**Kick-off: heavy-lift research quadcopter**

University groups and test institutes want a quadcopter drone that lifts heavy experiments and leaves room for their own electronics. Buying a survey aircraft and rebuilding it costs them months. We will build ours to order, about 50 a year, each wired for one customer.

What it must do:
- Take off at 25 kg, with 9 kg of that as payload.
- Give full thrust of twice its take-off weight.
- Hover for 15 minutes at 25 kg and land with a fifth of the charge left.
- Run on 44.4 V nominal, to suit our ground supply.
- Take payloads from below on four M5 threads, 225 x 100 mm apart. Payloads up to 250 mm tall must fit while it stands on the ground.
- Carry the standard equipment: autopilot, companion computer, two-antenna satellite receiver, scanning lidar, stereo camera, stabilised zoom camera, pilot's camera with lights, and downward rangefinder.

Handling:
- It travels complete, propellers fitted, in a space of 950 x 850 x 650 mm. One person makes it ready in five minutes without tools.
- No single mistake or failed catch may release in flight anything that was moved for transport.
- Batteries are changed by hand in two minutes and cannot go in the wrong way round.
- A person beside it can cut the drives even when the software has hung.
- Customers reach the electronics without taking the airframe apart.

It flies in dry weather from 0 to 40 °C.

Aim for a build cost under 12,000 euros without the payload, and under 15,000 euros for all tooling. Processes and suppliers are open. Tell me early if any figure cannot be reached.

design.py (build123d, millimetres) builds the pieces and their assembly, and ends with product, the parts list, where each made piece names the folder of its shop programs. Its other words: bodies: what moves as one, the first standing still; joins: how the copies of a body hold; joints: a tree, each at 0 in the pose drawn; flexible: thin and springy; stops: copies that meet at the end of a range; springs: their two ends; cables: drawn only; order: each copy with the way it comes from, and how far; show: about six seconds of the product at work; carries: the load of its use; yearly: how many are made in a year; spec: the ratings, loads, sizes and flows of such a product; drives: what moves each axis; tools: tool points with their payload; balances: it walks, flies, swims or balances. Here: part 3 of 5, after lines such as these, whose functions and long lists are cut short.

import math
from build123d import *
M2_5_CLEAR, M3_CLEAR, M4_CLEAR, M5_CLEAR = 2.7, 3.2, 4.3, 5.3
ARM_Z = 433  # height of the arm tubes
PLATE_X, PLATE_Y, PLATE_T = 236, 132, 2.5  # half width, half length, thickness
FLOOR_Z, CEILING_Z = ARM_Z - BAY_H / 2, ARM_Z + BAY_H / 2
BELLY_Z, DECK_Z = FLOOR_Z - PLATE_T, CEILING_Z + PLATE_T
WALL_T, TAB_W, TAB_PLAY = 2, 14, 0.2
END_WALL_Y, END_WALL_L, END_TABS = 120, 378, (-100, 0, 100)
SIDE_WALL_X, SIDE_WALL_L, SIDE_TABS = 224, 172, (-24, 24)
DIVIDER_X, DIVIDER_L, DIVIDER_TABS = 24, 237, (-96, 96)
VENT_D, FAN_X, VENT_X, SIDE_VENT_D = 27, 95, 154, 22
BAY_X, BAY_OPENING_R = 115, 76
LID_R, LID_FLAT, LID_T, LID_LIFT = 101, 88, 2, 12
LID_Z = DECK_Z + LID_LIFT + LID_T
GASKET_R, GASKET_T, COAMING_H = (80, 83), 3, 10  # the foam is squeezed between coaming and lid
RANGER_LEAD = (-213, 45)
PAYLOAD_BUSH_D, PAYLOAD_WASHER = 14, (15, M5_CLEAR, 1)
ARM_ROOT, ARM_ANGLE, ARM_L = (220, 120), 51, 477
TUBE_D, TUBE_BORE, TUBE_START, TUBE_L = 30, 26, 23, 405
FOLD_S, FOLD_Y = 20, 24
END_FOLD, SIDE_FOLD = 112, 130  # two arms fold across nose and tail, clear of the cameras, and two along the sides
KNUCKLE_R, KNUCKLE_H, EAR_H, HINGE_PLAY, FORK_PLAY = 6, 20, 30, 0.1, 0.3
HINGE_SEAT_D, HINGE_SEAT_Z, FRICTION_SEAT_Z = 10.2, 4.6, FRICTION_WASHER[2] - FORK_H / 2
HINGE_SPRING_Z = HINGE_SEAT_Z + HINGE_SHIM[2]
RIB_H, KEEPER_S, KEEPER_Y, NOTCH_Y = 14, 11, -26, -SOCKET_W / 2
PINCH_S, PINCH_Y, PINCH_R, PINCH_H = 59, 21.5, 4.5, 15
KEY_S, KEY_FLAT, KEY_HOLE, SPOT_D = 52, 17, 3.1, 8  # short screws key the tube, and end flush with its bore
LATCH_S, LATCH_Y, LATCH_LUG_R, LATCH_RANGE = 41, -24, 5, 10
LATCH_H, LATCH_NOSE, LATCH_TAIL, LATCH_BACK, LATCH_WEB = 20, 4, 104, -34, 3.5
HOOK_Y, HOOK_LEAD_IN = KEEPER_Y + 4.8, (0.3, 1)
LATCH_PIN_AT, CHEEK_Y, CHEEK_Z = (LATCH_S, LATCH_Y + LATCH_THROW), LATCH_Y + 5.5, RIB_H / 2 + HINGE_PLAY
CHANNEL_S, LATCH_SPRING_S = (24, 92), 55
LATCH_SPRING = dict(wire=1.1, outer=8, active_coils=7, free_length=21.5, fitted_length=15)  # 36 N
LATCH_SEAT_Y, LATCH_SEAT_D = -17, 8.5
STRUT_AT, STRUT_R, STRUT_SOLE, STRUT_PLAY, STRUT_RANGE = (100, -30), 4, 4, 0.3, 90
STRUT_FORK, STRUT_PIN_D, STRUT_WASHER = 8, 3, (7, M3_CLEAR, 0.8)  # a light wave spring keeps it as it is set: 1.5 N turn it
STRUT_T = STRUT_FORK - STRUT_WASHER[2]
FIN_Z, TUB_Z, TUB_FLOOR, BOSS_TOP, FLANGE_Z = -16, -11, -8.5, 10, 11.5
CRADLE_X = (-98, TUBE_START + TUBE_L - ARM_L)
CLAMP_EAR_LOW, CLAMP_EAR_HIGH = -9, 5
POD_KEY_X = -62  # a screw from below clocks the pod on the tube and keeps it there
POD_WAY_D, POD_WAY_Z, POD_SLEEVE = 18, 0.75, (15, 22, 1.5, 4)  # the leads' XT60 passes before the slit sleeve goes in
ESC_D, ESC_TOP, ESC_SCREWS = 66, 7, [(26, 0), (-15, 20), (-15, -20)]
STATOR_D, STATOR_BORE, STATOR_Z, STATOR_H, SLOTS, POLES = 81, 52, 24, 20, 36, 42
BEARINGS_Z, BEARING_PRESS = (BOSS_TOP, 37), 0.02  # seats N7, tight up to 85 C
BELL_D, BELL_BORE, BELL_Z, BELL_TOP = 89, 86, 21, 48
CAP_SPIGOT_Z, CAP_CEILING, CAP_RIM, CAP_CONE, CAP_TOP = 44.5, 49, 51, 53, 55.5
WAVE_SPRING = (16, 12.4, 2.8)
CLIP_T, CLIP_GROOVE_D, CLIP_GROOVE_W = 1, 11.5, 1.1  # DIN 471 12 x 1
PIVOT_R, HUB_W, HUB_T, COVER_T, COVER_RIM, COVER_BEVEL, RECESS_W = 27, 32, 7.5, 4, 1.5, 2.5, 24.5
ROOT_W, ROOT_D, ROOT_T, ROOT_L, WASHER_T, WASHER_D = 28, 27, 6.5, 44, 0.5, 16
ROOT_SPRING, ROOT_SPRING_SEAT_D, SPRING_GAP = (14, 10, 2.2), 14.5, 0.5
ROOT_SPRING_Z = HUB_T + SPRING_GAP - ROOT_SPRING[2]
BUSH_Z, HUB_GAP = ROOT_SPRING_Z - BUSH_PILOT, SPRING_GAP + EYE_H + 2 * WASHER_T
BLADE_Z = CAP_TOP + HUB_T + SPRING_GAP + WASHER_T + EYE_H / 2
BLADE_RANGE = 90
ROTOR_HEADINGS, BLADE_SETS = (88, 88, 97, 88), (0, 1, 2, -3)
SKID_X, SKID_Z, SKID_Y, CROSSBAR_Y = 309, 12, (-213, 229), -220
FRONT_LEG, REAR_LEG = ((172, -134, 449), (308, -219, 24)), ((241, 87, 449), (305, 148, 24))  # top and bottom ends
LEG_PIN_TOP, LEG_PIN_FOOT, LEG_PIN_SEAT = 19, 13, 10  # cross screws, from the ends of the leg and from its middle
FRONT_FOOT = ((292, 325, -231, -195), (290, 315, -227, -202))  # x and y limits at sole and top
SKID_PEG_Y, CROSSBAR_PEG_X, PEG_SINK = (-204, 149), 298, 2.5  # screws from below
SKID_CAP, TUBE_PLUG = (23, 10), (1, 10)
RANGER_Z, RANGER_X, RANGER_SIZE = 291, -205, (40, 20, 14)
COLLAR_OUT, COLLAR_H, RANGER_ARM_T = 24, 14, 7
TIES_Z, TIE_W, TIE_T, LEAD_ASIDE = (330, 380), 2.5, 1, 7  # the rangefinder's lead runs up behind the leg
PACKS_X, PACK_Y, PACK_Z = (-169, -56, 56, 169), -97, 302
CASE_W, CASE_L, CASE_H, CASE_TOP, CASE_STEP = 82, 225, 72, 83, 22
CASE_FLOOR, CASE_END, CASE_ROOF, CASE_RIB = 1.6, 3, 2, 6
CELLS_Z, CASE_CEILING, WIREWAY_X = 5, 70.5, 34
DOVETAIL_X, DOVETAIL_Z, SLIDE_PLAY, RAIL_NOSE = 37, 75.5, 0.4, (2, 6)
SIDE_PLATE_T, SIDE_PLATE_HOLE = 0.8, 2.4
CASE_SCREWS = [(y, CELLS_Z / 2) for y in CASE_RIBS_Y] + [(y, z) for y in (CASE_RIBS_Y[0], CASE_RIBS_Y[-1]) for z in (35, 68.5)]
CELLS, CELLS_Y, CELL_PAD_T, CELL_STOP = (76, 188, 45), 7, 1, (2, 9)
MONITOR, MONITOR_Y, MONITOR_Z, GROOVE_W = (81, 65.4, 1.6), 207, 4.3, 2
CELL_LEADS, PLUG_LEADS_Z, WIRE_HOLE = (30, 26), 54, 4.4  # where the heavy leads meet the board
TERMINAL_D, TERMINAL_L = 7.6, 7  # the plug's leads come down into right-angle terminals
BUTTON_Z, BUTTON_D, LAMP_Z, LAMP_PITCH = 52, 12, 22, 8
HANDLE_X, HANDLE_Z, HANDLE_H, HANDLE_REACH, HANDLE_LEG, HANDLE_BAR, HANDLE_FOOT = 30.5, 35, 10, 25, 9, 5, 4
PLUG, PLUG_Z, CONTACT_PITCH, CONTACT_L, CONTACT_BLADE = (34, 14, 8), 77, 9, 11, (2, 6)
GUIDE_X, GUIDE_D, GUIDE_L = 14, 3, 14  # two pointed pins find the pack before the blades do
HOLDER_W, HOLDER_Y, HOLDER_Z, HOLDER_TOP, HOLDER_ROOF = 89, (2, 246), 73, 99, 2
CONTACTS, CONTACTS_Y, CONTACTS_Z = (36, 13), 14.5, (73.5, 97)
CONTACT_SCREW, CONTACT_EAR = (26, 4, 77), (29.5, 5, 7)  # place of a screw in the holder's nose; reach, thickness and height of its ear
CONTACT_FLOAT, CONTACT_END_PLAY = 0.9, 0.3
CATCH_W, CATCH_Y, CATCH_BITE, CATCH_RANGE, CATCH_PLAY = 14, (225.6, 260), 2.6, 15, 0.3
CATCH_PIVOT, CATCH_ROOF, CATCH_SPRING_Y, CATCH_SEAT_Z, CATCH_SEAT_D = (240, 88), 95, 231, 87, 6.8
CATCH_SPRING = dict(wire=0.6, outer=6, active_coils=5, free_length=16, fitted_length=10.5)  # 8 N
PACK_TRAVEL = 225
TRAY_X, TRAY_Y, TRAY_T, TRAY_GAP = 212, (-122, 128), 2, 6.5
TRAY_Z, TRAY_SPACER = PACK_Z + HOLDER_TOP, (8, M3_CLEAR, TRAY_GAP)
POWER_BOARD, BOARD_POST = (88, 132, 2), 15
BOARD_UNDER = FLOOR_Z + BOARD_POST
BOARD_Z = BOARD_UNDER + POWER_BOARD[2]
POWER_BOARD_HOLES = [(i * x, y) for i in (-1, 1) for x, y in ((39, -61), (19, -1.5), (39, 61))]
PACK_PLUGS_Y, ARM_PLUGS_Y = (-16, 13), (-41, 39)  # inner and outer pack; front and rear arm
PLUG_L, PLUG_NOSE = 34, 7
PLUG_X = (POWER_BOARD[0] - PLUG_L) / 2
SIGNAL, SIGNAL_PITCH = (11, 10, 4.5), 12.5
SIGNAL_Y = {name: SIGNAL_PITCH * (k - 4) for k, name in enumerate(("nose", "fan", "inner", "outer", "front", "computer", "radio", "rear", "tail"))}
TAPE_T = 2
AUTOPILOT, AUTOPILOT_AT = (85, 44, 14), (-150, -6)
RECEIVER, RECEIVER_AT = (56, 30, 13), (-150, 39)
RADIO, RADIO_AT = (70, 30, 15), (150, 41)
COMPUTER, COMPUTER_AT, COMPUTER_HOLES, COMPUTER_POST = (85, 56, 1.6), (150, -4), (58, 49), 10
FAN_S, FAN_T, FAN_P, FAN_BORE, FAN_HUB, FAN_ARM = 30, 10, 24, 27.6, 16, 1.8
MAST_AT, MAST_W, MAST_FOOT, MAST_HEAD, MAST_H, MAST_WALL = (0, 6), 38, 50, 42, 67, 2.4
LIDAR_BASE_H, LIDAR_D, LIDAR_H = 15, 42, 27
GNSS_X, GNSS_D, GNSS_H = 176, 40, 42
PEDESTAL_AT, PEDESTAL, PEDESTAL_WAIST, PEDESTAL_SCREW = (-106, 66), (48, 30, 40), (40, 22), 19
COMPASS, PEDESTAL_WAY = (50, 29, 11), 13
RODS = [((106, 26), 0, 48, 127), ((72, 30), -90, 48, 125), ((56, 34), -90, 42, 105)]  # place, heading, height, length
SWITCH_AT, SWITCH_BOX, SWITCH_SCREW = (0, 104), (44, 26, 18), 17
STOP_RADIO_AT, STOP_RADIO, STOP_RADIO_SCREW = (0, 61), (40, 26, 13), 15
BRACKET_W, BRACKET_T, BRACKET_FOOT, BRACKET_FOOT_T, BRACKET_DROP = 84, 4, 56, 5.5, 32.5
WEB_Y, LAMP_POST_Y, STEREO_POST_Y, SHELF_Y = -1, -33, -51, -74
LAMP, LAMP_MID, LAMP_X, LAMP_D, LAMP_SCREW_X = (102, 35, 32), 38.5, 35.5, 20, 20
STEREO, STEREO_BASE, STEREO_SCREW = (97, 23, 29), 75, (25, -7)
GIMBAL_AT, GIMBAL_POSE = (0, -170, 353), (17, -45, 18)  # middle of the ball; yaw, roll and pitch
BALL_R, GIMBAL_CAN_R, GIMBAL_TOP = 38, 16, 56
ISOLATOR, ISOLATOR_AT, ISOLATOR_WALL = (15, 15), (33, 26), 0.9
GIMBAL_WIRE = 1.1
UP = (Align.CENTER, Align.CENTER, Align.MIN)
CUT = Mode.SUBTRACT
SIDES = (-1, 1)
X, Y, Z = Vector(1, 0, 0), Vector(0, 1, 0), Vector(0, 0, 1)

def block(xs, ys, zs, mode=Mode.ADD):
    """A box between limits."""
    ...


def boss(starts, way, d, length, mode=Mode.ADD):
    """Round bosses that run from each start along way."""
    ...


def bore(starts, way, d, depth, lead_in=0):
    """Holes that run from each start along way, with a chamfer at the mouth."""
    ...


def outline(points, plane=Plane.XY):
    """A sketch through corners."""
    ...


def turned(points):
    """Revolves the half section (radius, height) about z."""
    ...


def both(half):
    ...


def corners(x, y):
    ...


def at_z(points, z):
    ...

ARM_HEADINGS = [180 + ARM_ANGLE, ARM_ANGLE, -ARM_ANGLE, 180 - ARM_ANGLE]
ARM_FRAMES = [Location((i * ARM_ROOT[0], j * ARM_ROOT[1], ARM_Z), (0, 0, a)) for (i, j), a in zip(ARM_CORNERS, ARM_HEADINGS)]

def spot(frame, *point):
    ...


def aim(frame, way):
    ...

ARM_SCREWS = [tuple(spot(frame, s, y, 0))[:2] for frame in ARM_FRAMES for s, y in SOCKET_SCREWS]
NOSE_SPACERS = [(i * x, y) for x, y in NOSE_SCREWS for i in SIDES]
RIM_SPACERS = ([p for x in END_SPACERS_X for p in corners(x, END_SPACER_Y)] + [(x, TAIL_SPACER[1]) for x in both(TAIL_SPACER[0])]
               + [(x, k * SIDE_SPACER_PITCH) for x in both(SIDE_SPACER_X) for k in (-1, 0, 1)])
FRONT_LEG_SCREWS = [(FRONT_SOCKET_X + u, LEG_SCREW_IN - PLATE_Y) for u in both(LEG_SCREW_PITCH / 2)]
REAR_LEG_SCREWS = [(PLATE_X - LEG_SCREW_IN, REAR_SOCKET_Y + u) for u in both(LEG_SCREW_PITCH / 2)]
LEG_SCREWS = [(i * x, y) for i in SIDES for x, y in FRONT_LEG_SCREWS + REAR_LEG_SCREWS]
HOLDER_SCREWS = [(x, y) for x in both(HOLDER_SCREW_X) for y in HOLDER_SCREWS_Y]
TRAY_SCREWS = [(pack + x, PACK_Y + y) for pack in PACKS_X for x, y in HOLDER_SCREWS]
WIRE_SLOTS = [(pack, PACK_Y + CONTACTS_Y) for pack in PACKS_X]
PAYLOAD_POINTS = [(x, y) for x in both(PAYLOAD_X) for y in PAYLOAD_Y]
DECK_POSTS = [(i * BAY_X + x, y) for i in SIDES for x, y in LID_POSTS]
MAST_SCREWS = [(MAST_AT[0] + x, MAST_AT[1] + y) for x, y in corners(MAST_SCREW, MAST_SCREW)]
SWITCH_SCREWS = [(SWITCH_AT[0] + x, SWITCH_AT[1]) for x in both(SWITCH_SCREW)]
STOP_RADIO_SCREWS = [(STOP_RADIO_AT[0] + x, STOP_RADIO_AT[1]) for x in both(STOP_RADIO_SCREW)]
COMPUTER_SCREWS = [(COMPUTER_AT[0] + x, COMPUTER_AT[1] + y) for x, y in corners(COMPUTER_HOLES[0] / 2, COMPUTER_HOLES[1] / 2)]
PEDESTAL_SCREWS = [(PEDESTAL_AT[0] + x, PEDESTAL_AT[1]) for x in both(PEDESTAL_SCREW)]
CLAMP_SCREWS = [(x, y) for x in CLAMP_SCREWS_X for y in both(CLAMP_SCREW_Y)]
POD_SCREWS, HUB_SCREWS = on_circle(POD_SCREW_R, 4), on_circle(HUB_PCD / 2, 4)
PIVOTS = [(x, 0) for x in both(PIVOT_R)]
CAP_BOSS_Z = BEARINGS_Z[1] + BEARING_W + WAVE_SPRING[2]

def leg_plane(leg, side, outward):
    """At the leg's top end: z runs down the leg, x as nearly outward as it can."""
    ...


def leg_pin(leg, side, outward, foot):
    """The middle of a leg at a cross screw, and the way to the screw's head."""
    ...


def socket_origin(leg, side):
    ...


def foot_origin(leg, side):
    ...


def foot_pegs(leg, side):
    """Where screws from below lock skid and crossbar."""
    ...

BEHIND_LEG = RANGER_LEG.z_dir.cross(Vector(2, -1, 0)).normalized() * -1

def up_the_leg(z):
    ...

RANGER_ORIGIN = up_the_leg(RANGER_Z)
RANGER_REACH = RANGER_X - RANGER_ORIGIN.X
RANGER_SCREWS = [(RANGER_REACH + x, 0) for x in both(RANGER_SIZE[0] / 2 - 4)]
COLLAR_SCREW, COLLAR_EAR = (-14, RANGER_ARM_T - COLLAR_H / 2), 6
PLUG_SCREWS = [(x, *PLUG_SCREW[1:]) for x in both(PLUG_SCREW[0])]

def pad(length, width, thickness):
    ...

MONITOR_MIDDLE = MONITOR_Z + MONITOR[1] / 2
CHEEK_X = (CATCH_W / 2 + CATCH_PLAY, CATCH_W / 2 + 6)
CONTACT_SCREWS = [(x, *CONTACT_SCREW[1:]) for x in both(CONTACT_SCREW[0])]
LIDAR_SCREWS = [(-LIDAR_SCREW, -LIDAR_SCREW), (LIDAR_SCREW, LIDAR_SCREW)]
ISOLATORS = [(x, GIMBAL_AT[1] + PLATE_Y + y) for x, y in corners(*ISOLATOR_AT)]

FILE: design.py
def make_holder_contacts():
    """In the holder's coordinates. The guide pins meet first and part last."""
    (reach, thick, high), (front, back), r = CONTACT_EAR, [CONTACTS_Y + y for y in both(CONTACTS[1] / 2)], GUIDE_D / 2
    with BuildPart() as contacts:
        block(both(CONTACTS[0] / 2), (front, back), CONTACTS_Z)
        block(both(reach), (front, front + thick), [CONTACT_SCREW[2] + z for z in both(high / 2)])
        bore([(x, front, z) for x, _, z in CONTACT_SCREWS], Y, 2.2 + 2 * CONTACT_FLOAT, thick)
        for k in (-1, 0, 1):
            block([k * CONTACT_PITCH + x for x in both(CONTACT_BLADE[0] / 2)], (back, back + CONTACT_L),
                  [PLUG_Z + z for z in both(CONTACT_BLADE[1] / 2)])
        boss([(x, back, PLUG_Z) for x in both(GUIDE_X)], Y, GUIDE_D, GUIDE_L - 2.5)
        with Locations(*[Plane((x, back + GUIDE_L - 2.5, PLUG_Z), z_dir=Y) for x in both(GUIDE_X)]):
            Cone(r, 0.2, 2.5, align=UP)
    return contacts.part


def make_lead_terminal():
    """Its pin passes the board along y; its solder cup looks up."""
    with BuildPart() as terminal:
        block(both(TERMINAL_D / 2), (-TERMINAL_D, 0), both(TERMINAL_L / 2))
        boss([(0, 0, 0)], Y, WIRE_HOLE - 0.2, MONITOR[2] + 1)
    return terminal.part


def make_push_button(depth):
    """Head on z = 0, threaded barrel below."""
    with BuildPart() as button:
        turned([(0, -depth), (5, -depth), (5, -8), (BUTTON_D / 2, -8), (BUTTON_D / 2, 0), (7, 0), (7, 0.7), (6.2, 1.5), (4.6, 1.5), (4.6, 1),
                (4.4, 1), (4.4, 1.8), (0, 1.8)])
    return button.part


def keyed_section(size, x, wall=0):
    width, height, _ = size
    with BuildSketch(Plane.YZ.offset(x)) as section:
        with Locations((0, height / 2)):
            Rectangle(width - 2 * wall, height - 2 * wall)
        chamfer(section.vertices().group_by(Axis.X)[-1], height / 4)
    return section.sketch


def power_connector(size, plug):
    """The socket that is soldered to the board, or the plug whose nose goes into it; along x."""
    with BuildPart() as half:
        extrude(keyed_section(size, PLUG_L / 2), PLUG_L / 2, dir=X if plug else -X)
        extrude(keyed_section(size, PLUG_L / 2, 1), PLUG_NOSE, dir=-X, mode=Mode.ADD if plug else CUT)
    return half.part


def make_signal_plug():
    width, length, height = SIGNAL
    with BuildPart() as plug:
        block((0, length / 2), both(width / 2), (0, height))
        block((length / 2, length), both(width / 2 - 1), (0.4, height - 0.4))
        block((1, length - 1), both(2), (height - 0.4, height + 0.8))  # latch
    return plug.part


def electronics_box(size, ribs):
    length, width, height = size
    with BuildPart() as box:
        with BuildSketch():
            RectangleRounded(length, width, 3)
        extrude(amount=height)
        chamfer(box.edges().group_by(Axis.Z)[-1], 1)
        with Locations((0, 0, height)):
            with GridLocations(length / (ribs + 1), width - 8, ribs, 2):
                Box(length / (ribs + 1) - 3, 4, 4, mode=CUT)  # sockets
    return box.part


def make_computer():
    length, width, thick = COMPUTER
    with BuildPart() as computer:
        with BuildSketch():
            RectangleRounded(length, width, 3)
            with Locations(*corners(COMPUTER_HOLES[0] / 2, COMPUTER_HOLES[1] / 2)):
                Circle(M2_5_CLEAR / 2, mode=CUT)
        extrude(amount=thick)
        for side in SIDES:
            block((side * length / 2, side * (length / 2 - 9)), both(width / 2 - 3), (thick, 12))  # sockets
        block(both(22), both(20), (thick, 6))
        with Locations((0, 0, 6)):
            with GridLocations(4.7, 0, 10, 1):
                Box(1.5, 40, 9, align=UP)  # heat sink
    return computer.part


def make_fan_frame():
    with BuildPart() as frame:
        with BuildSketch():
            RectangleRounded(FAN_S, FAN_S, 2.5)
            Circle(FAN_BORE / 2, mode=CUT)
            with Locations(*corners(FAN_P / 2, FAN_P / 2)):
                Circle(M3_CLEAR / 2, mode=CUT)
        extrude(amount=FAN_T)
        with BuildSketch():
            Circle(FAN_HUB / 2)
            with PolarLocations(FAN_HUB / 2 + 3, 3, -90):
                Rectangle(7, 3)
        extrude(amount=FAN_ARM)
    return frame.part


def make_fan_rotor():
    low, high = FAN_ARM + 0.4, FAN_T - 0.5
    with BuildPart() as rotor:
        for k in range(7):
            with Locations(Rot(0, 0, 360 / 7 * k) * Location((FAN_HUB / 2 + 2, 0, (low + high) / 2), (40, 0, 0))):
                Box(5.4, 8.5, 0.8)
        boss([(0, 0, low)], Z, FAN_HUB, high - low)
    return rotor.part


SMA_STUD = 11  # leaves 7 of thread under the nut for the lead's plug
SMA_PLUG_ON, SMA_PLUG_DROP, SMA_PLUG_REACH = 4, 13.5, 12  # how far a plug goes onto its stud; down and out to its lead


def make_antenna_plug():
    """The mouth of its nut on z = 0, and its lead toward -y."""
    with BuildPart() as plug:
        with BuildSketch():
            RegularPolygon(4, 6, major_radius=False)
        extrude(amount=-8)
        boss([(0, 0, 0)], -Z, 5, SMA_PLUG_DROP)
        block(both(3.2), both(3.2), [z - SMA_PLUG_DROP for z in both(3.2)])
        boss([(0, 0, -SMA_PLUG_DROP)], -Y, 3.2, SMA_PLUG_REACH)
        bore([(0, 0, 0)], -Z, 6, SMA_PLUG_ON)
    return plug.part


def make_satellite_antenna():
    r = GNSS_D / 2
    with BuildPart() as antenna:
        turned([(0, -SMA_STUD), (3, -SMA_STUD), (3, 0), (r + 0.5, 0), (r + 0.5, 13), (r + 1, 13.5), (r + 1, 15), (r - 0.5, 17), (r - 0.5, GNSS_H - 1),
                (r - 1.5, GNSS_H), (0, GNSS_H)])
    return antenna.part


def rod_antenna(height, length, flat=False):
    """Folded over at its knuckle, along x."""
    with BuildPart() as antenna:
        turned([(0, -SMA_STUD), (3, -SMA_STUD), (3, 0), (5, 0), (5, 14), (4, 15), (4, height - 14), (5, height - 13), (5, height), (0, height)])
        rows = [(-6, 5.5, 5.5), (30, 5.5, 5.5), (32, 4.5, 4.5), (length, 3.2, 3.2)] if not flat else [(-6, 5.5, 5.5), (16, 5.5, 5.5), (24, 4, 8),
            (length, 3, 8)]
        for x, wide, high in rows:
            with BuildSketch(Plane.YZ.offset(x)):
                with Locations((0, height)):
                    RectangleRounded(2 * wide, 2 * high, 0.9 * wide)
        loft(ruled=True)
        if flat:
            for y, z in corners(4, 3):
                block((34, length - 14), (y, 0.7 * y), [height + z + v for v in both(0.6)], CUT)  # grooves in the blade's sides
    return antenna.part


def make_compass():
    length, width, height = COMPASS
    with BuildPart() as compass:
        with BuildSketch():
            RectangleRounded(length, width, 4)
        extrude(amount=height)
        chamfer(compass.edges().group_by(Axis.Z)[-1], 1.5)
    return compass.part


def make_compass_patch():
    return pad(COMPASS[0] - 7, COMPASS[1] - 6, 4)


def make_stop_radio():
    """The radio stop's receiver; its lead leaves through the deck."""
    length, width, height = STOP_RADIO
    with BuildPart() as radio_stop:
        with BuildSketch():
            RectangleRounded(length, width, 3)
        extrude(amount=height)
        chamfer(radio_stop.edges().group_by(Axis.Z)[-1], 1)
        bore([(x, 0, 0) for x in both(STOP_RADIO_SCREW)], Z, 3, 6)
    return radio_stop.part


def make_lidar_base():
    with BuildPart() as base:
        with BuildSketch():
            RectangleRounded(MAST_HEAD, MAST_HEAD, 3)
        extrude(amount=2)
        turned([(0, 2), (MAST_HEAD / 2, 2), (LIDAR_D / 2 - 1.5, LIDAR_BASE_H - 2), (LIDAR_D / 2, LIDAR_BASE_H - 2), (LIDAR_D / 2, LIDAR_BASE_H),
                (0, LIDAR_BASE_H)])
        bore(at_z(LIDAR_SCREWS, 0), Z, 2.4, 2)
        bore(at_z(LIDAR_SCREWS, 2), Z, 5.5, LIDAR_BASE_H)
    return base.part


LIDAR_EYES = [(x, -LIDAR_D / 2 + 4, 14) for x in both(7.5)]


def make_lidar_head():
    r = LIDAR_D / 2
    with BuildPart() as head:
        turned([(0, 0.5), (r, 0.5), (r, 4), (r - 1, 5), (r - 1, LIDAR_H - 5), (r, LIDAR_H - 4.5), (r - 1, LIDAR_H - 2), (r - 7, LIDAR_H - 0.5),
                (0, LIDAR_H)])
        bore(LIDAR_EYES, -Y, 12, 8)
    return head.part


def lens(d, height):
    with BuildPart() as glass:
        turned([(0, 0), (d / 2, 0), (d / 2, 0.6 * height), (d / 3, 0.88 * height), (0, height)])
    return glass.part


def make_lamp_camera():
    """Its back on y = 0."""
    width, depth, height = LAMP
    with BuildPart() as camera:
        with BuildSketch(Plane.XZ):
            SlotOverall(width, height)
        extrude(amount=depth)
        fillet(camera.edges().group_by(Axis.Y)[0], 2.5)
        for z, half, front in ((height / 2 - 1, 26, depth - 0.5), (height / 2 + 5, 20, depth - 4)):
            with BuildSketch(Plane.XY.offset(z)):
                with Locations((0, -front / 2)):
                    Rectangle(2 * half, front)
        loft()
        # the front is sunk within a bezel, and a seam runs round the housing behind it
        with BuildSketch(Plane.XZ.offset(depth)):
            SlotOverall(width - 7, height - 7)
        extrude(amount=-0.6, mode=CUT)
        with BuildSketch(Plane.XZ.offset(depth - 11)):
            SlotOverall(width + 1, height + 1)
            SlotOverall(width - 1, height - 1, mode=CUT)
            with Locations((0, height / 2)):
                Rectangle(54, 4, mode=CUT)
        extrude(amount=0.6, mode=CUT)
        boss([(0, 1 - depth, 0)], -Y, 18, 3)
        bore([(x, -depth, 0) for x in both(LAMP_X)], Y, LAMP_D, 2, 1.5)
        bore([(0, -depth - 2, 0)], Y, 9, 2, 2)
        bore([(x, 0, 0) for x in both(LAMP_SCREW_X)], -Y, 3, 6)
    return camera.part


def make_stereo_camera():
    width, depth, height = STEREO
    with BuildPart() as camera:
        with BuildSketch(Plane.XZ):
            RectangleRounded(width, height, 6)
        extrude(amount=depth)
        chamfer(camera.edges().group_by(Axis.Y)[0], 1)
        bore([(k * STEREO_BASE / 2, -depth, 0) for k in (-1, 0, 1)], Y, 7, 3, 2.5)
        bore([(x, 0, STEREO_SCREW[1]) for x in both(STEREO_SCREW[0])], -Y, 3, 6)
    return camera.part


def make_rangefinder():
    length, width, height = RANGER_SIZE
    with BuildPart() as ranger:
        with BuildSketch():
            RectangleRounded(length, width, 3)
        extrude(amount=-height)
        bore([(x, 0, -height) for x in both(6.5)], Z, 11, 1.5)
        bore([(x - RANGER_REACH, y, 0) for x, y in RANGER_SCREWS], -Z, 3, 6)
    return ranger.part


def make_isolator():
    (d, height), r = ISOLATOR, ISOLATOR[0] / 2
    with BuildPart() as mount:
        turned([(0, -4), (1.5, -4), (1.5, 0), (r - 2, 0), (r - 2, 2), (r - 0.7, 4), (r, height / 2), (r - 0.7, height - 4), (r - 2, height - 2),
                (r - 2, height), (0, height)])
        room = [(0, 2), (r - 2 - ISOLATOR_WALL, 2), (r - 0.7 - ISOLATOR_WALL, 4), (r - ISOLATOR_WALL, height / 2),
                (r - 0.7 - ISOLATOR_WALL, height - 4), (r - 2 - ISOLATOR_WALL, height - 2), (2.5, height - 2), (2.5, height - 5), (0, height - 5)]
        revolve(outline(room, Plane.XZ), Axis.Z, mode=CUT)
        bore([(0, 0, height)], -Z, 3, 5)
    return mount.part


# The gimbal's pieces lie about the middle of its ball, with all three axes at zero and the lens toward -y.
# Each motor: the middle of its gap, and the way from the turning side to the fixed one.
GIMBAL_MOTORS = [(Z * 46, Z), (Y * 46, Y), (X * -34, -X)]
# A motor gives 0.06 N m at 8 kPa in its air gap and about 5 W; 0.15 N m takes 20 kPa and 30 W, which winding and fuse bear for a second.
GIMBAL_MOTOR = (29, 24, 8)  # rotor, stator, length
GIMBAL_SINK = (0, 0, 2.5)  # the pitch motor reaches into the ball


def gimbal_can(k, length):
    """The housing of a motor, on its fixed side."""
    middle, way = GIMBAL_MOTORS[k]
    boss([middle + way * 0.5], way, 2 * GIMBAL_CAN_R, length)
    bore([middle], way, GIMBAL_MOTOR[0] + 0.6, GIMBAL_MOTOR[2] + 0.5 - GIMBAL_SINK[k])


YAW_ARM_WAY = [(0, 0, 50), (0, 0, 43), (0, 44, 43), (0, 56, 31), (0, 56, 0), (0, 44, 0)]
ROLL_ARM_WAY = [(0, 50, 0), (0, 43, 0), (-23.5, 43, 0), (-41.5, 21.5, 0), (-41.5, 0, 0), (-30, 0, 0)]


def cable_way(points):
    with BuildLine(mode=Mode.PRIVATE) as path:
        FilletPolyline(*points, radius=3.4)
    with BuildSketch(Plane(points[0], z_dir=Vector(points[1]) - Vector(points[0])), mode=Mode.PRIVATE) as section:
        Circle(GIMBAL_WIRE)
    sweep(section.sketch, path.wire(), mode=CUT)


def gimbal_flange(k, length):
    """The disc on a motor's turning side."""
    middle, way = GIMBAL_MOTORS[k]
    boss([middle], -way, 2 * GIMBAL_CAN_R, length)


def make_gimbal_base():
    with BuildPart() as base:
        with BuildSketch(Plane.XY.offset(GIMBAL_TOP)) as plan:
            RectangleRounded(2 * ISOLATOR_AT[0] + 18, 2 * ISOLATOR_AT[1] + 18, 9)
            with Locations(*[(x, 0) for x in both(ISOLATOR_AT[0] + 20)]):
                Circle(18, mode=CUT)
        extrude(amount=-2.5)
        boss(at_z(corners(*ISOLATOR_AT), GIMBAL_TOP), -Z, 9, 5)
        gimbal_can(0, GIMBAL_TOP - 46.5)
        bore(at_z(corners(*ISOLATOR_AT), GIMBAL_TOP), -Z, 3, 5)
        bore([(0, 0, GIMBAL_TOP)], -Z, 2 * GIMBAL_WIRE, 6)
    return base.part


def make_gimbal_yaw_arm():
    with BuildPart() as arm:
        with BuildSketch(Plane.YZ) as side:
            Polygon((0, 40), (40, 40), (50, 30), (50, 0), (60, 0), (60, 34), (48, 46), (0, 46), align=None)
            fillet([v for v in side.vertices() if v.X > 1 and v.Y > 1], 8)
        extrude(amount=10, both=True)
        gimbal_flange(0, 6)
        gimbal_can(1, 13.5)
        with Locations(Plane((0, 60, 0), z_dir=Y)):
            Cone(GIMBAL_CAN_R, GIMBAL_CAN_R - 3, 2, align=UP)
        cable_way(YAW_ARM_WAY)
    return arm.part


def make_gimbal_roll_arm():
    with BuildPart() as arm:
        with BuildSketch() as plan:
            Polygon((0, 40), (-22, 40), (-39.5, 20), (-39.5, 0), (-44, 0), (-44, 23), (-25, 46), (0, 46), align=None)
            fillet([v for v in plan.vertices() if v.X < -1 and v.Y > 1], 12)
        extrude(amount=10, both=True)
        gimbal_flange(1, 6)
        gimbal_can(2, 9.5)
        bore([(-44, 0, 0)], X, 24, 0.8)
        cable_way(ROLL_ARM_WAY)
    return arm.part


def make_gimbal_ball():
    with BuildPart() as ball:
        Sphere(BALL_R, rotation=(0, 90, 0))
        boss([(0, 0, 0)], -Y, 36, BALL_R)
        block((-34, 35), both(BALL_R), both(BALL_R), Mode.INTERSECT)
        for x in (-22, 16, 20):  # seams of the shell
            r = math.sqrt(BALL_R ** 2 - x ** 2)
            with BuildSketch(Plane.YZ.offset(x - 0.4)):
                Circle(BALL_R + 1)
                Circle(r - 0.8, mode=CUT)
                with Locations((-BALL_R, 0)):
                    Rectangle(24, 24, mode=CUT)
            extrude(amount=0.8, mode=CUT)
        # a seam across the brow closes the top panel, and a sunk screw holds each cheek
        with BuildSketch(Plane.XY.rotated((-36, 0, 0))):
            Circle(BALL_R + 1)
            Circle(BALL_R - 0.8, mode=CUT)
            with Locations((-22, 0)):
                Rectangle(38, BALL_R + 2, align=(Align.MIN, Align.MAX), mode=Mode.INTERSECT)
        extrude(amount=0.4, both=True, mode=CUT)
        for way in (Vector(x, -21, 11).normalized() for x in both(29)):
            bore([way * BALL_R], -way, 4.5, 2)
            boss([way * (BALL_R - 2)], way, 3.4, 1.2)
        Sphere(BALL_R - 6, rotation=(0, 90, 0), mode=CUT)
        bore([(0, -BALL_R, 0)], Y, 26, 12, 2.5)
        bore([GIMBAL_MOTORS[2][0]], X, GIMBAL_MOTOR[0], GIMBAL_SINK[2])
        bore([GIMBAL_MOTORS[2][0]], X, GIMBAL_MOTOR[1] + 0.6, GIMBAL_MOTOR[2])
    return ball.part


def make_zoom_block():
    with BuildPart() as camera:
        block(both(15), (-18, 20), both(15))
        boss([(0, -18, 0)], -Y, 26, 14)
    return camera.part


# ======== Where each copy stands, what moves with it, and how it goes in ========

places, bodies, joins, joints, stops, springs, drives, order = {}, {"frame": []}, [], [], [], [], [], []


def put(piece, place, body="frame"):
    """Places a copy and gives its name."""
    places.setdefault(piece, []).append(place)
    name = f"{piece}-{len(places[piece])}"
    bodies.setdefault(body, []).append(name)
    return name


def facing(point, way=Z):
    return Location(Plane(point, z_dir=way))


def vec(v):
    return [round(c, 4) for c in v]


def fit(steps, names, way, travel):
    """A step of the assembly: the copies come from that way."""
    steps.append({"put": [names] if isinstance(names, str) else list(names), "from": vec(way), "travel": travel})
    return names


def start(steps, name):
    steps.append({"put": [name]})
    return name


def fasten(steps, piece, points, way, body="frame", frame=Location(), travel=45):
    """Screws, nuts and the like that seat at these points of a frame and come from that way."""
    return fit(steps, [put(piece, frame * facing(p, way), body) for p in points], aim(frame, way), travel)


def fit_group(steps, name, group, way, travel):
    steps.append({"group": name, "steps": group})
    fit(steps, "@" + name, way, travel)


def hinge(name, on, at, axis, **more):
    joints.append({"name": name, "type": "hinge", "on": on, "moves": name, "at": vec(at), "axis": vec(axis), **more})


# Every machine screw without a lock nut has a nylon locking patch on its thread

# ---- Bottom plate with spacers and sockets
floor = start(order, put("Bottom plate", Pos(0, 0, BELLY_Z)))
joins.append([*fasten(order, "Plate grommet", [(*RANGER_LEAD, FLOOR_Z)], Z, travel=10), floor, "snap"])
for piece, points, screw in (("Spacer", RIM_SPACERS + NOSE_SPACERS, "Screw M3x8"), ("Board standoff", POWER_BOARD_HOLES, "Screw M3x6"),
                             ("Computer standoff", COMPUTER_SCREWS, "Screw M2.5x6")):
    fasten(order, piece, at_z(points, FLOOR_Z), Z)
    fasten(order, screw, at_z(points, BELLY_Z), -Z)
sockets = fit(order, [put("Arm socket", frame) for frame in ARM_FRAMES], Z, 50)
fasten(order, "Screw M4x8", at_z(ARM_SCREWS, BELLY_Z), -Z)
LEGS = [(f"{end} {hand}", leg, side, outward, screws)
        for end, leg, outward, screws in (("Front", FRONT_LEG, -Y, FRONT_LEG_SCREWS), ("Rear", REAR_LEG, X, REAR_LEG_SCREWS))
        for hand, side in (("left", -1), ("right", 1))]
for name, leg, side, outward, screws in LEGS:
    group = []
    socket = start(group, put(f"{name} leg socket", Pos(socket_origin(leg, side))))
    for z, way in ((CEILING_Z, Z), (FLOOR_Z, -Z)):
        joins += [[insert, socket, "press"] for insert in fasten(group, "Insert", [(side * x, y, z) for x, y in screws], way, travel=10)]
    fit_group(order, f"{name} leg socket".lower(), group, Vector(side * outward.X, outward.Y, 0), 30)
fasten(order, "Screw M3x8", at_z(LEG_SCREWS, BELLY_Z), -Z)

# ---- Tray and pack holders
PACK_FRAMES = [Pos(x, PACK_Y, PACK_Z) for x in PACKS_X]
fasten(order, "Tray spacer", at_z(TRAY_SCREWS, BELLY_Z), -Z)
fasten(order, "Payload bush", at_z(PAYLOAD_POINTS, BELLY_Z), -Z)
fit(order, [put("Slot liner", Pos(x, y, TRAY_Z + TRAY_T)) for x, y in WIRE_SLOTS], -Z, 15)
fit(order, put("Pack tray", Pos(0, 0, TRAY_Z)), -Z, 20)
posts = fasten(order, "Payload post", at_z(PAYLOAD_POINTS, TRAY_Z), -Z)
fasten(order, "Payload washer", at_z(PAYLOAD_POINTS, FLOOR_Z), Z)
fasten(order, "Screw M5x20", at_z(PAYLOAD_POINTS, FLOOR_Z + PAYLOAD_WASHER[2]), Z)
for n, frame in enumerate(PACK_FRAMES, 1):
    group, body = [], f"pack catch {n}"
    holder = start(group, put("Pack holder", frame))
    joins += [[insert, holder, "press"] for insert in fasten(group, "Insert", at_z(HOLDER_SCREWS, HOLDER_TOP), Z, frame=frame, travel=10)]
    fit(group, put("Holder contacts", frame), -Z, 35)
    fasten(group, "Tapping screw 2.2x16", CONTACT_SCREWS, -Y, frame=frame)
    seat = frame * Pos(0, CATCH_SPRING_Y, CATCH_SEAT_Z)
    spring = fit(group, put("Catch spring", seat), -Z, 30)
    catch = fit(group, put("Pack catch", frame, body), -Z, 30)
    fasten(group, "Tapping screw 2.9x25", [(CHEEK_X[1], *CATCH_PIVOT)], X, frame=frame)
    fit_group(order, f"holder {n}", group, -Z, 30)
    hinge(body, "frame", spot(frame, 0, *CATCH_PIVOT), -X, range=[0, CATCH_RANGE])
    stops += [{"joint": body, "at": end, "between": [catch, holder]} for end in (0, CATCH_RANGE)]
    springs.append({"copy": spring, "from": [body, vec(seat.position)], "to": ["frame", vec(spot(seat, 0, 0, CATCH_SPRING["fitted_length"]))]})
fasten(order, "Screw M3x16", at_z(TRAY_SCREWS, FLOOR_Z), Z)

# ---- Walls, fans, power board and avionics
UPRIGHT, LENGTHWISE = Plane.XZ.location, Plane.YZ.location
group = []
start(group, put("End wall", Pos(0, WALL_T / 2 - END_WALL_Y, ARM_Z) * UPRIGHT))
for n, x in enumerate(both(FAN_X), 1):
    place = facing((x, WALL_T / 2 - END_WALL_Y + FAN_T, ARM_Z), -Y)
    fit(group, [put("Fan frame", place), put("Fan rotor", place, f"fan {n}")], Y, 20)
    fasten(group, "Fan screw", at_z(corners(FAN_P / 2, FAN_P / 2), FAN_T + WALL_T), Z, frame=place)
    fasten(group, "Lock nut", at_z(corners(FAN_P / 2, FAN_P / 2), 0), -Z, frame=place, travel=15)
    hinge(f"fan {n}", "frame", place.position, Y)
    drives.append({"joint": f"fan {n}", "by": [f"Fan frame-{n}", f"Fan rotor-{n}"], "rated": 0.0005, "peak": 0.001, "speed": 8500 * 6,
                   "brake": False})
fit_group(order, "front wall", group, Z, 50)
fit(order, [put("End wall", Pos(0, WALL_T / 2 + END_WALL_Y, ARM_Z) * UPRIGHT),
            *[put("Side wall", Pos(x - WALL_T / 2, 0, ARM_Z) * LENGTHWISE) for x in both(SIDE_WALL_X)]], Z, 50)

group = []
board = start(group, put("Power board", Pos(0, 0, BOARD_UNDER)))
under_board = lambda rows: [Location(Plane((side * PLUG_X, y, BOARD_UNDER), x_dir=side * X, z_dir=-Z)) for side in SIDES for y in rows]
PACK_PLUGS, ARM_PLUGS = under_board(PACK_PLUGS_Y), under_board(ARM_PLUGS_Y)
SIGNAL_PLUGS = [Location((side * (POWER_BOARD[0] / 2 - SIGNAL[1] / 2 - 1), y, BOARD_Z), (0, 0, 90 - 90 * side)) for side in SIDES
                for y in SIGNAL_Y.values()]
for piece, spots, way in (("Battery socket", PACK_PLUGS, -Z), ("XT60 socket", ARM_PLUGS, -Z), ("Signal plug", SIGNAL_PLUGS, Z)):
    joins += [[part, board, "solder"] for part in fit(group, [put(piece, place) for place in spots], way, 20)]
fit_group(order, "power board", group, Z, 50)
fasten(order, "Screw M3x6", at_z(POWER_BOARD_HOLES, BOARD_Z), Z)
fit(order, [put("Divider", Pos(x - WALL_T / 2, 0, ARM_Z) * LENGTHWISE) for x in both(DIVIDER_X)], Z, 50)


def plug_in(piece, spots):
    """Plugs come down through a lid's opening and go into the power board from the side."""
    for place in spots:
        plug = put(piece, place)
        order.append({"put": [plug], "path": [vec(aim(place, X) * 30), vec(Z * 60)]})
        joins.append([plug, plug.replace("plug", "socket"), "press"])


plug_in("Battery plug", PACK_PLUGS)
for piece, (x, y) in (("Autopilot", AUTOPILOT_AT), ("Satellite receiver", RECEIVER_AT), ("Radio link", RADIO_AT)):
    tape = fit(order, put("Mounting pad", Pos(x, y, FLOOR_Z)), Z, 50)
    joins += [[tape, floor, "glue"], [fit(order, put(piece, Pos(x, y, FLOOR_Z + TAPE_T)), Z, 50), tape, "glue"]]
COMPUTER_Z = FLOOR_Z + COMPUTER_POST
fit(order, put("Computer", Pos(*COMPUTER_AT, COMPUTER_Z)), Z, 50)
fasten(order, "Screw M2.5x6", at_z(COMPUTER_SCREWS, COMPUTER_Z + COMPUTER[2]), Z)

# ---- Top plate with mast, lidar, stop switch and the lids' standoffs
group = []
deck = start(group, put("Top plate", Pos(0, 0, CEILING_Z)))
joins.append([*fasten(group, "Plate grommet", [(*MAST_AT, DECK_Z)], Z, travel=10), deck, "snap"])
fasten(group, "Lid standoff", at_z(DECK_POSTS, DECK_Z), Z)
fasten(group, "Screw M3x8", at_z(DECK_POSTS, CEILING_Z), -Z)
fit(group, put("Mast", Pos(*MAST_AT, DECK_Z)), Z, 20)
housing, SWITCH_Z = [], DECK_Z + SWITCH_BOX[2]
start(housing, put("Switch housing", Pos(*SWITCH_AT, DECK_Z)))
fasten(housing, "Stop switch", [(*SWITCH_AT, SWITCH_Z)], Z)
fasten(housing, "Button nut", [(*SWITCH_AT, SWITCH_Z - 2)], -Z)
fit_group(group, "stop switch", housing, Z, 20)
fit(group, put("Stop radio", Pos(*STOP_RADIO_AT, DECK_Z)), Z, 20)
fasten(group, "Screw M3x6", at_z(STOP_RADIO_SCREWS, CEILING_Z), -Z)
fasten(group, "Tapping screw 2.9x9.5", at_z(MAST_SCREWS + SWITCH_SCREWS, CEILING_Z), -Z)
LIDAR = Pos(*MAST_AT, DECK_Z + MAST_H)
head = LIDAR * Location((0, 0, LIDAR_BASE_H), (0, 0, -24))
fit(group, [put("Lidar base", LIDAR), put("Lidar head", head, "lidar")], Z, 20)
# The lenses come fitted in the lidar
joins += [[eye, "Lidar head-1", "glue"] for eye in fasten(group, "Lidar lens", LIDAR_EYES, -Y, "lidar", head, 15)]
fasten(group, "Tapping screw 2.2x6.5", at_z(LIDAR_SCREWS, 2), Z, frame=LIDAR)
hinge("lidar", "frame", head.position, Z)
drives.append({"joint": "lidar", "by": ["Lidar base-1", "Lidar head-1"], "rated": 0.003, "peak": 0.006, "speed": 3600, "brake": False})
fit_group(order, "deck", group, Z, 30)
fasten(order, "Screw M3x8", at_z(RIM_SPACERS + LEG_SCREWS, DECK_Z), Z)
fasten(order, "Screw M4x8", at_z(ARM_SCREWS, DECK_Z), Z)

# ---- Landing frame
for name, leg, side, outward, screws in LEGS:
    plane = leg_plane(leg, side, outward)
    tube = fit(order, put(name.split()[0] + " leg", plane.location), plane.z_dir, 45)
    if name == "Rear left":
        group, frame = [], Pos(RANGER_ORIGIN)
        joins.append([start(group, put("Rangefinder bracket", frame)), tube, "clamp"])
        fit(group, put("Rangefinder", frame * Pos(RANGER_REACH, 0, 0)), -Z, 20)
        fasten(group, "Screw M3x12", at_z(RANGER_SCREWS, RANGER_ARM_T), Z, frame=frame)
        fit_group(order, "rangefinder", group, plane.z_dir, 300)
        fasten(order, "Screw M3x16", [(COLLAR_SCREW[0], -COLLAR_EAR, COLLAR_SCREW[1])], -Y, frame=frame)
        fasten(order, "Lock nut", [(COLLAR_SCREW[0], COLLAR_EAR, COLLAR_SCREW[1])], Y, frame=frame, travel=15)
        for z in TIES_Z:
            tie = put("Cable tie", Location(Plane(up_the_leg(z), x_dir=BEHIND_LEG, z_dir=plane.z_dir)))
            order.append({"put": [tie], "in_place": "tied"})
            joins.append([tie, tube, "tie"])
    fit(order, put(f"{name} foot", Pos(foot_origin(leg, side))), plane.z_dir, 35)
    for middle, way in (leg_pin(leg, side, outward, low) for low in (False, True)):
        fasten(order, "Tapping screw 2.9x19", [middle + way * LEG_PIN_SEAT], way)
CROSSBAR_HALF = FRONT_FOOT[0][1] - TUBE_PLUG[0]
crossbar = fit(order, put("Crossbar", Location(Plane((-CROSSBAR_HALF, CROSSBAR_Y, SKID_Z), x_dir=Y, z_dir=X))), X, 2 * CROSSBAR_HALF + 10)
for side in SIDES:
    joins.append([*fasten(order, "Tube plug", [(side * CROSSBAR_HALF, CROSSBAR_Y, SKID_Z)], side * X), crossbar, "press"])
skids = fit(order, [put("Skid", Location(Plane((x, SKID_Y[0], SKID_Z), x_dir=-X, z_dir=Y))) for x in both(SKID_X)], Y, 400)
fasten(order, "Tapping screw 2.9x19", [(*p, PEG_SINK) for _, leg, side, *_ in LEGS for p in foot_pegs(leg, side)], -Z)
joins += [[cap, skid, "press"] for cap, skid in zip(fasten(order, "Skid cap",
    [(x, SKID_Y[1] + 3 - SKID_CAP[1], SKID_Z) for x in both(SKID_X)], Y), skids)]

# ---- Arms with their motors
POD_FRAMES = [frame * Pos(ARM_L, 0, 0) for frame in ARM_FRAMES]
ROTOR_FRAMES = [Location(pod.position, (0, 0, heading)) for pod, heading in zip(POD_FRAMES, ROTOR_HEADINGS)]
FOLDS = (END_FOLD, END_FOLD, SIDE_FOLD, SIDE_FOLD)
unlatched = lambda n: {f"latch strut {n}": STRUT_RANGE, f"arm latch {n}": LATCH_RANGE}
STOW_HEADINGS, STOW_FOLD = (-75, -75, -90, -90), 85  # of each hub from its arm, and of the blades from their hub
STOWED = {}  # an arm folds with its latch pressed, and all blades laid back along their arms
for n, (arm, rotor, stow, left) in enumerate(zip(ARM_HEADINGS, ROTOR_HEADINGS, STOW_HEADINGS, BLADE_SETS), 1):
    STOWED[f"rotor {n}"] = ((arm + stow - rotor + 180) % 360 - 180) * (1 if n <= 2 else -1)
    STOWED |= {f"blade {2 * n - 1}": -STOW_FOLD - left, f"blade {2 * n}": STOW_FOLD + left}

for n, (frame, pod, turning, socket) in enumerate(zip(ARM_FRAMES, POD_FRAMES, ROTOR_FRAMES, sockets), 1):
    arm, rotor, latch, lock = f"arm {n}", f"rotor {n}", f"arm latch {n}", f"latch strut {n}"
    out, left = aim(frame, X), aim(frame, Y)
    bell, motor, drive, limb = [], [], [], []

    cap = start(bell, put("Bell cap", turning, rotor))
    shaft = fit(bell, put("Motor shaft", turning, rotor), Z, 55)
    shell = fit(bell, put("Rotor ring", turning * Pos(0, 0, BELL_Z), rotor), -Z, 45)
    magnets = fit(bell, put("Magnets", turning * Pos(0, 0, STATOR_Z), rotor), -Z, 45)
    joins += [[shaft, cap, "press"], [shell, cap, "press"], [magnets, shell, "glue"]]  # the ring is pressed on with retaining compound

    carrier = start(motor, put("Stator carrier", pod, arm))
    lower, upper = ([put("Bearing outer ring", pod * Pos(0, 0, z), arm), put("Bearing inner ring", pod * Pos(0, 0, z), rotor)] for z in BEARINGS_Z)
    for outer, inner in (lower, upper):
        joins += [[outer, carrier, "press"], [inner, shaft, "press"]]  # the inner rings are a push fit, so that the preload reaches them
    fit(motor, upper, Z, 15)
    stack, _, pins = fit(motor, [*(put(piece, pod * Pos(0, 0, STATOR_Z), arm) for piece in ("Stator stack", "Stator winding")),
                                 put("Phase plug", pod, arm)], Z, 50)
    joins += [[stack, carrier, "glue"], [pins, carrier, "glue"]]
    fit(motor, put("Wave washer", turning * Pos(0, 0, CAP_BOSS_Z - WAVE_SPRING[2]), rotor), Z, 10)
    # A tube through the empty lower seat backs the upper bearing's inner ring as the shaft goes in. The lower bearing follows, pushed
    # on both rings at once, with the carrier's flange on a ring and a stop under the shaft's head: no force passes through the balls.
    fit_group(motor, f"bell {n}", bell, Z, 50)
    fit(motor, lower, -Z, 15)
    joins.append([fit(motor, put("Circlip", turning * Pos(0, 0, BOSS_TOP - CLIP_T), rotor), -Z, 10), shaft, "snap"])

    base = start(drive, put("Pod base", pod, arm))
    fit(drive, put("Speed controller", pod * Pos(0, 0, TUB_FLOOR), arm), Z, 30)
    fasten(drive, "Screw M3x6", at_z(ESC_SCREWS, TUB_Z), -Z, arm, pod)
    joins.append([*fasten(drive, "Cable sleeve", [(CRADLE_X[1], 0, POD_WAY_Z)], -X, arm, pod, 20), base, "press"])
    fit_group(drive, f"motor {n}", motor, Z, 20)
    fasten(drive, "Cap screw M4x30", at_z(POD_SCREWS, TUB_Z), -Z, arm, pod)

    sleeve = start(limb, put("Arm sleeve" if n <= 2 else "Side arm sleeve", frame, arm))
    joins.append([*fasten(limb, "Friction washer", [(FOLD_S, FOLD_Y, FRICTION_SEAT_Z)], -Z, arm, frame, 10), sleeve, "glue"])
    for piece, z in (("Hinge shim", HINGE_SEAT_Z), ("Hinge spring", HINGE_SPRING_Z)):
        fasten(limb, piece, [(FOLD_S, FOLD_Y, z)], Z, arm, frame, 15)
    tube = fit(limb, put("Arm tube", frame * Location(Plane((TUBE_START, 0, 0), x_dir=Y, z_dir=X)), arm), out, 55)
    for way in SIDES:
        fasten(limb, "Key screw", [(KEY_S, 0, way * KEY_FLAT)], way * Z, arm, frame)
    fasten(limb, "Cap screw M4x16", [(PINCH_S, PINCH_Y, PINCH_H / 2)], Z, arm, frame)
    fit_group(limb, f"drive {n}", drive, out, 60)
    fasten(limb, "Key screw", [(POD_KEY_X, 0, -KEY_FLAT)], -Z, arm, pod)
    clamp = fit(limb, put("Pod cap", pod, arm), Z, 30)
    fasten(limb, "Cap screw M3x14", at_z(CLAMP_SCREWS, CLAMP_EAR_HIGH), Z, arm, pod)
    joins += [[sleeve, tube, "clamp"], [base, tube, "clamp"], [clamp, tube, "clamp"]]

    fit_group(order, arm, limb, out, 30)
    fasten(order, "Hinge pin", [(FOLD_S, FOLD_Y, 0)], Z, frame=frame)
    fasten(order, "Hinge nut", [(FOLD_S, FOLD_Y, -EAR_H / 2)], -Z, frame=frame, travel=8)
    seat = frame * facing((LATCH_SPRING_S, LATCH_SEAT_Y, 0), -Y)
    spring = fit(order, put("Latch spring", seat, arm), -left, 20)
    group, pivot = [], frame * Pos(*STRUT_AT, -STRUT_FORK / 2)
    lever = start(group, put("Arm latch", frame, latch))
    strut = fit(group, put("Latch strut", pivot, lock), left, 20)
    washer = fit(group, put("Strut washer", pivot * Pos(0, 0, STRUT_T), latch), out, 15)
    joins.append([*fasten(group, "Strut pin", [(*STRUT_AT, -LATCH_H / 2)], Z, latch, frame), lever, "press"])
    order += [{"group": latch, "steps": group},
              {"put": ["@" + latch], "path": [vec(left * (KEEPER_Y - HOOK_Y - 0.5)), vec(out * 18), vec(left * -25)]}]
    fit(order, put("Latch pin", frame * Pos(*LATCH_PIN_AT), latch), Z, 45)
    fasten(order, "Latch nut", [(*LATCH_PIN_AT, -LATCH_H / 2)], -Z, latch, frame, 15)

    # The latch holds the arm spread, and the disc springs' friction holds it folded. A side arm folds after the arm that it passes.
    passed = {3: 2, 4: 1}.get(n)
    first = unlatched(n) | STOWED | (unlatched(passed) | {f"arm {passed}": END_FOLD} if passed else {})
    hinge(arm, "frame", spot(frame, FOLD_S, FOLD_Y, 0), Z, range=[0, FOLDS[n - 1]], after=first, holds_by=[lever, socket])
    hinge(latch, arm, spot(frame, LATCH_S, LATCH_Y, 0), Z, range=[0, LATCH_RANGE], after={lock: STRUT_RANGE})
    hinge(lock, latch, pivot.position, -Z, range=[0, STRUT_RANGE], holds_by=[washer, strut])
    hinge(rotor, arm, pod.position, Z if n <= 2 else -Z)
    for joint, far, pair in ((arm, FOLDS[n - 1], [sleeve, socket]), (latch, LATCH_RANGE, [lever, sleeve]), (lock, STRUT_RANGE, [strut, lever])):
        stops += [{"joint": joint, "at": end, "between": pair} for end in (0, far)]
    springs.append({"copy": spring, "from": [arm, vec(seat.position)], "to": [latch, vec(spot(seat, 0, 0, LATCH_SPRING["fitted_length"]))]})
    # 110 rpm/V gives 0.087 N m/A: 30 A steady, 55 A peak. Full thrust asks 4.4 N m at 4,000 rpm, where the controllers hold the motors.
    drives.append({"joint": rotor, "by": [stack, magnets], "rated": 2.6, "peak": 4.8, "speed": 4000 * 6, "brake": False})
plug_in("XT60 plug", ARM_PLUGS)

# ---- Front bracket with gimbal and cameras
NOSE, group = Pos(0, -PLATE_Y, DECK_Z), []
GIMBAL = [Pos(GIMBAL_AT)]
for turn in (Rot(0, 0, GIMBAL_POSE[0]), Rot(0, GIMBAL_POSE[1], 0), Rot(GIMBAL_POSE[2], 0, 0)):
    GIMBAL.append(GIMBAL[-1] * turn)
GIMBAL_BODIES = ["frame", "gimbal yaw", "gimbal roll", "gimbal pitch"]
GIMBAL_RANGES = [(-150, 150), (-45, 45), (-25, 90)]
unit = [put(piece, place, body)
        for piece, place, body in zip(("Gimbal base", "Gimbal yaw arm", "Gimbal roll arm", "Gimbal ball"), GIMBAL, GIMBAL_BODIES)]
unit += [put("Zoom block", GIMBAL[3], GIMBAL_BODIES[3]), put("Zoom lens", GIMBAL[3] * facing((0, -32, 0), -Y), GIMBAL_BODIES[3])]
for k, ((middle, way), axis) in enumerate(zip(GIMBAL_MOTORS, (Z, Y, X))):
    seat = middle - way * GIMBAL_SINK[k]
    pair = [put("Gimbal stator", GIMBAL[k] * facing(seat + way * 0.5, way), GIMBAL_BODIES[k]),
            put("Gimbal rotor", GIMBAL[k + 1] * facing(seat, way), GIMBAL_BODIES[k + 1])]
    unit += pair
    hinge(GIMBAL_BODIES[k + 1], GIMBAL_BODIES[k], spot(GIMBAL[k], middle), aim(GIMBAL[k], axis),
          range=[end - GIMBAL_POSE[k] for end in GIMBAL_RANGES[k]])
    drives.append({"joint": GIMBAL_BODIES[k + 1], "by": pair, "rated": 0.06, "peak": 0.15, "speed": 90, "brake": False})
group.append({"put": unit})
fasten(group, "Isolator", at_z(ISOLATORS, -BRACKET_DROP - ISOLATOR[1]), Z, frame=NOSE)
fit(group, put("Front bracket", NOSE), Z, 20)
fasten(group, "Screw M3x8", at_z(ISOLATORS, BRACKET_T - BRACKET_DROP), Z, frame=NOSE, travel=80)
stereo, lamp = NOSE * Pos(0, STEREO_POST_Y, 0), NOSE * Pos(0, LAMP_POST_Y, LAMP_MID)
fit(group, [put("Stereo camera", stereo),
            *[put("Stereo lens", stereo * facing((k * STEREO_BASE / 2, 3 - STEREO[1], 0), -Y)) for k in (-1, 0, 1)]], -Y, 35)
fasten(group, "Screw M3x8", [(x, STEREO_POST_Y + BRACKET_T, STEREO_SCREW[1]) for x in both(STEREO_SCREW[0])], Y, frame=NOSE, travel=120)
fit(group, [put("Lamp camera", lamp), put("Camera lens", lamp * facing((0, -LAMP[1], 0), -Y)),
            *[put("Searchlight", lamp * facing((x, 2 - LAMP[1], 0), -Y)) for x in both(LAMP_X)]], -Y, 50)
fasten(group, "Screw M3x8", [(x, LAMP_POST_Y + BRACKET_T, LAMP_MID) for x in both(LAMP_SCREW_X)], Y, frame=NOSE)
fit_group(order, "nose", group, -Y, 80)
fasten(order, "Screw M3x12", at_z(NOSE_SPACERS, DECK_Z + BRACKET_FOOT_T), Z)

# ---- Lids with antennas and compass
SMA_PLUG_Z = LID_Z - SMA_STUD + SMA_PLUG_ON
for side, piece in zip(SIDES, ("Left lid", "Right lid")):
    coaming = fit(order, put("Coaming", Pos(side * BAY_X, 0, DECK_Z)), Z, 30)
    joins += [[coaming, deck, "glue"], [fit(order, put("Lid gasket", Pos(side * BAY_X, 0, DECK_Z + COAMING_H)), Z, 30), coaming, "glue"]]
    group, studs = [], [(side * GNSS_X, 0)]
    cover = start(group, put(piece, Pos(side * BAY_X, 0, LID_Z - LID_T)))
    fasten(group, "Satellite antenna", at_z(studs, LID_Z), Z)
    if side > 0:
        for (place, heading, *_), rod in zip(RODS, ("Rod antenna", "Rod antenna", "Blade antenna")):
            fit(group, put(rod, Location((*place, LID_Z), (0, 0, heading))), Z, 30)
            studs.append(place)
    else:
        joins.append([*fasten(group, "Lid grommet", [(*PEDESTAL_AT, LID_Z)], Z, travel=10), cover, "snap"])
        pedestal = fit(group, put("Pedestal", Pos(*PEDESTAL_AT, LID_Z)), Z, 20)
        fasten(group, "Tapping screw 2.9x9.5", at_z(PEDESTAL_SCREWS, LID_Z - LID_T), -Z)
        tray = Pos(*PEDESTAL_AT, LID_Z + PEDESTAL[2])
        joins.append([fit(group, [put("Compass", tray), put("Compass patch", tray * Pos(0, 0, COMPASS[2]))], Z, 20)[0], pedestal, "glue"])
    fasten(group, "Antenna nut", at_z(studs, LID_Z - LID_T), -Z)
    fit(group, [put("Antenna plug", Pos(*stud, SMA_PLUG_Z)) for stud in studs], -Z, 20)
    fit_group(order, piece.lower(), group, Z, 30)
fasten(order, "Screw M3x8", at_z(DECK_POSTS, LID_Z), Z)

# ---- Packs
for n, frame in enumerate(PACK_FRAMES, 1):
    group, body = [], f"pack {n}"
    case = start(group, put("Pack case", frame, body))
    fit(group, put("Pack handle", frame * Pos(0, CASE_L, HANDLE_Z), body), Y, 20)
    fasten(group, "Tapping screw 2.9x9.5", [(x, CASE_L + HANDLE_FOOT, HANDLE_Z) for x in both(HANDLE_X)], Y, body, frame)
    fasten(group, "Pack button", [(0, CASE_L, BUTTON_Z)], Y, body, frame)
    fasten(group, "Button nut", [(0, CASE_L - CASE_END, BUTTON_Z)], -Y, body, frame, 15)
    # Plug, board and cells are soldered together beside the case. The plug goes in first on its slack leads; board and cells follow
    # as one, the cells a little lifted and then set down on their pad. They are listed one after the other
    plug, monitor, core = put("Pack plug", frame, body), [], []
    group.append({"put": [plug], "path": [vec(Y * 25), vec(Z * -25), vec(X * 70)]})
    fasten(group, "Screw M2.5x10", PLUG_SCREWS, -Y, body, frame)
    card = start(monitor, put("Pack board", frame * Location(Plane((0, MONITOR_Y, MONITOR_MIDDLE), x_dir=-X, z_dir=Y)), body))
    terminals = fit(monitor, [put("Lead terminal", frame * Pos(x, MONITOR_Y, PLUG_LEADS_Z), body) for x in both(CONTACT_PITCH)], -Y, 10)
    fit_group(group, f"monitor {n}", monitor, X, 90)
    cells = start(core, put("Cell block", frame * Pos(0, CELLS_Y, CELLS_Z + CELL_PAD_T), body))
    cushion = fit(core, put("Cell pad", frame * Pos(0, CELLS_Y + CELLS[1] / 2, CELLS_Z), body), -Z, 10)
    group += [{"group": f"cells {n}", "steps": core}, {"put": [f"@cells {n}"], "path": [vec(Z * 2), vec(X * 90)]}]
    joins += [[cushion, case, "glue"], [cells, cushion, "glue"], *([terminal, card, "solder"] for terminal in terminals)]
    for side in SIDES:
        fit(group, put("Pack side plate", frame * Pos(side * (CASE_W + SIDE_PLATE_T) / 2 - SIDE_PLATE_T / 2, 0, 0) * LENGTHWISE, body), side * X, 15)
        fasten(group, "Tapping screw 2.2x6.5", [(side * (CASE_W / 2 + SIDE_PLATE_T), y, z) for y, z in CASE_SCREWS], side * X, body, frame)
    fit_group(order, body, group, Y, CATCH_Y[1] + 10)
    joints.append({"name": body, "type": "slide", "on": "frame", "moves": body, "at": vec(spot(frame, 0, CASE_L / 2, DOVETAIL_Z)), "axis": [0, 1, 0],
                   "range": [0, PACK_TRAVEL], "comes_out": True, "after": {f"pack catch {n}": CATCH_RANGE}, "holds_by": [f"Pack catch-{n}", case]})
    stops.append({"joint": body, "at": 0, "between": [case, f"Pack holder-{n}"]})

# ---- Propellers, last of all
for n, turning in enumerate(ROTOR_FRAMES, 1):
    group, rotor, frame = [], f"rotor {n}", turning * Pos(0, 0, CAP_TOP)
    hub = start(group, put("Hub", frame, rotor))
    fasten(group, "Blade bush", at_z(PIVOTS, BUSH_Z), Z, rotor, frame)
    fasten(group, "Blade spring", at_z(PIVOTS, ROOT_SPRING_Z), Z, rotor, frame)
    washers = fasten(group, "Blade washer", at_z(PIVOTS, HUB_T + SPRING_GAP), Z, rotor, frame)
    for k, washer in enumerate(washers):
        body, swing = f"blade {2 * n - k}", SIDES[k] * BLADE_SETS[n - 1]
        root, ends = turning * Location((PIVOTS[k][0], 0, BLADE_Z), (0, 0, 180 - 180 * k + swing)), [end - swing for end in both(BLADE_RANGE)]
        moulding = []
        eye = start(moulding, put("Blade eye", root, body))
        copy = fit(moulding, put("Right hand blade" if n <= 2 else "Left hand blade", root, body), aim(root, X), 60)
        fit_group(group, body, moulding, Z, 30)
        joins.append([copy, eye, "overmould"])
        hinge(body, rotor, root.position, Z, range=ends, holds_by=[washer, eye])
        stops += [{"joint": body, "at": end, "between": [copy, hub]} for end in ends]
    fasten(group, "Blade washer", at_z(PIVOTS, HUB_T + HUB_GAP - WASHER_T), Z, rotor, frame)
    fit(group, put("Hub cover", frame * Pos(0, 0, HUB_T + HUB_GAP), rotor), Z, 20)
    fasten(group, "Screw M5x20", at_z(PIVOTS, HUB_T + HUB_GAP + COVER_T), Z, rotor, frame)
    fit_group(order, f"propeller {n}", group, Z, 30)
    fasten(order, "Screw M4x25", at_z(HUB_SCREWS, HUB_T + HUB_GAP + COVER_T), Z, rotor, frame)
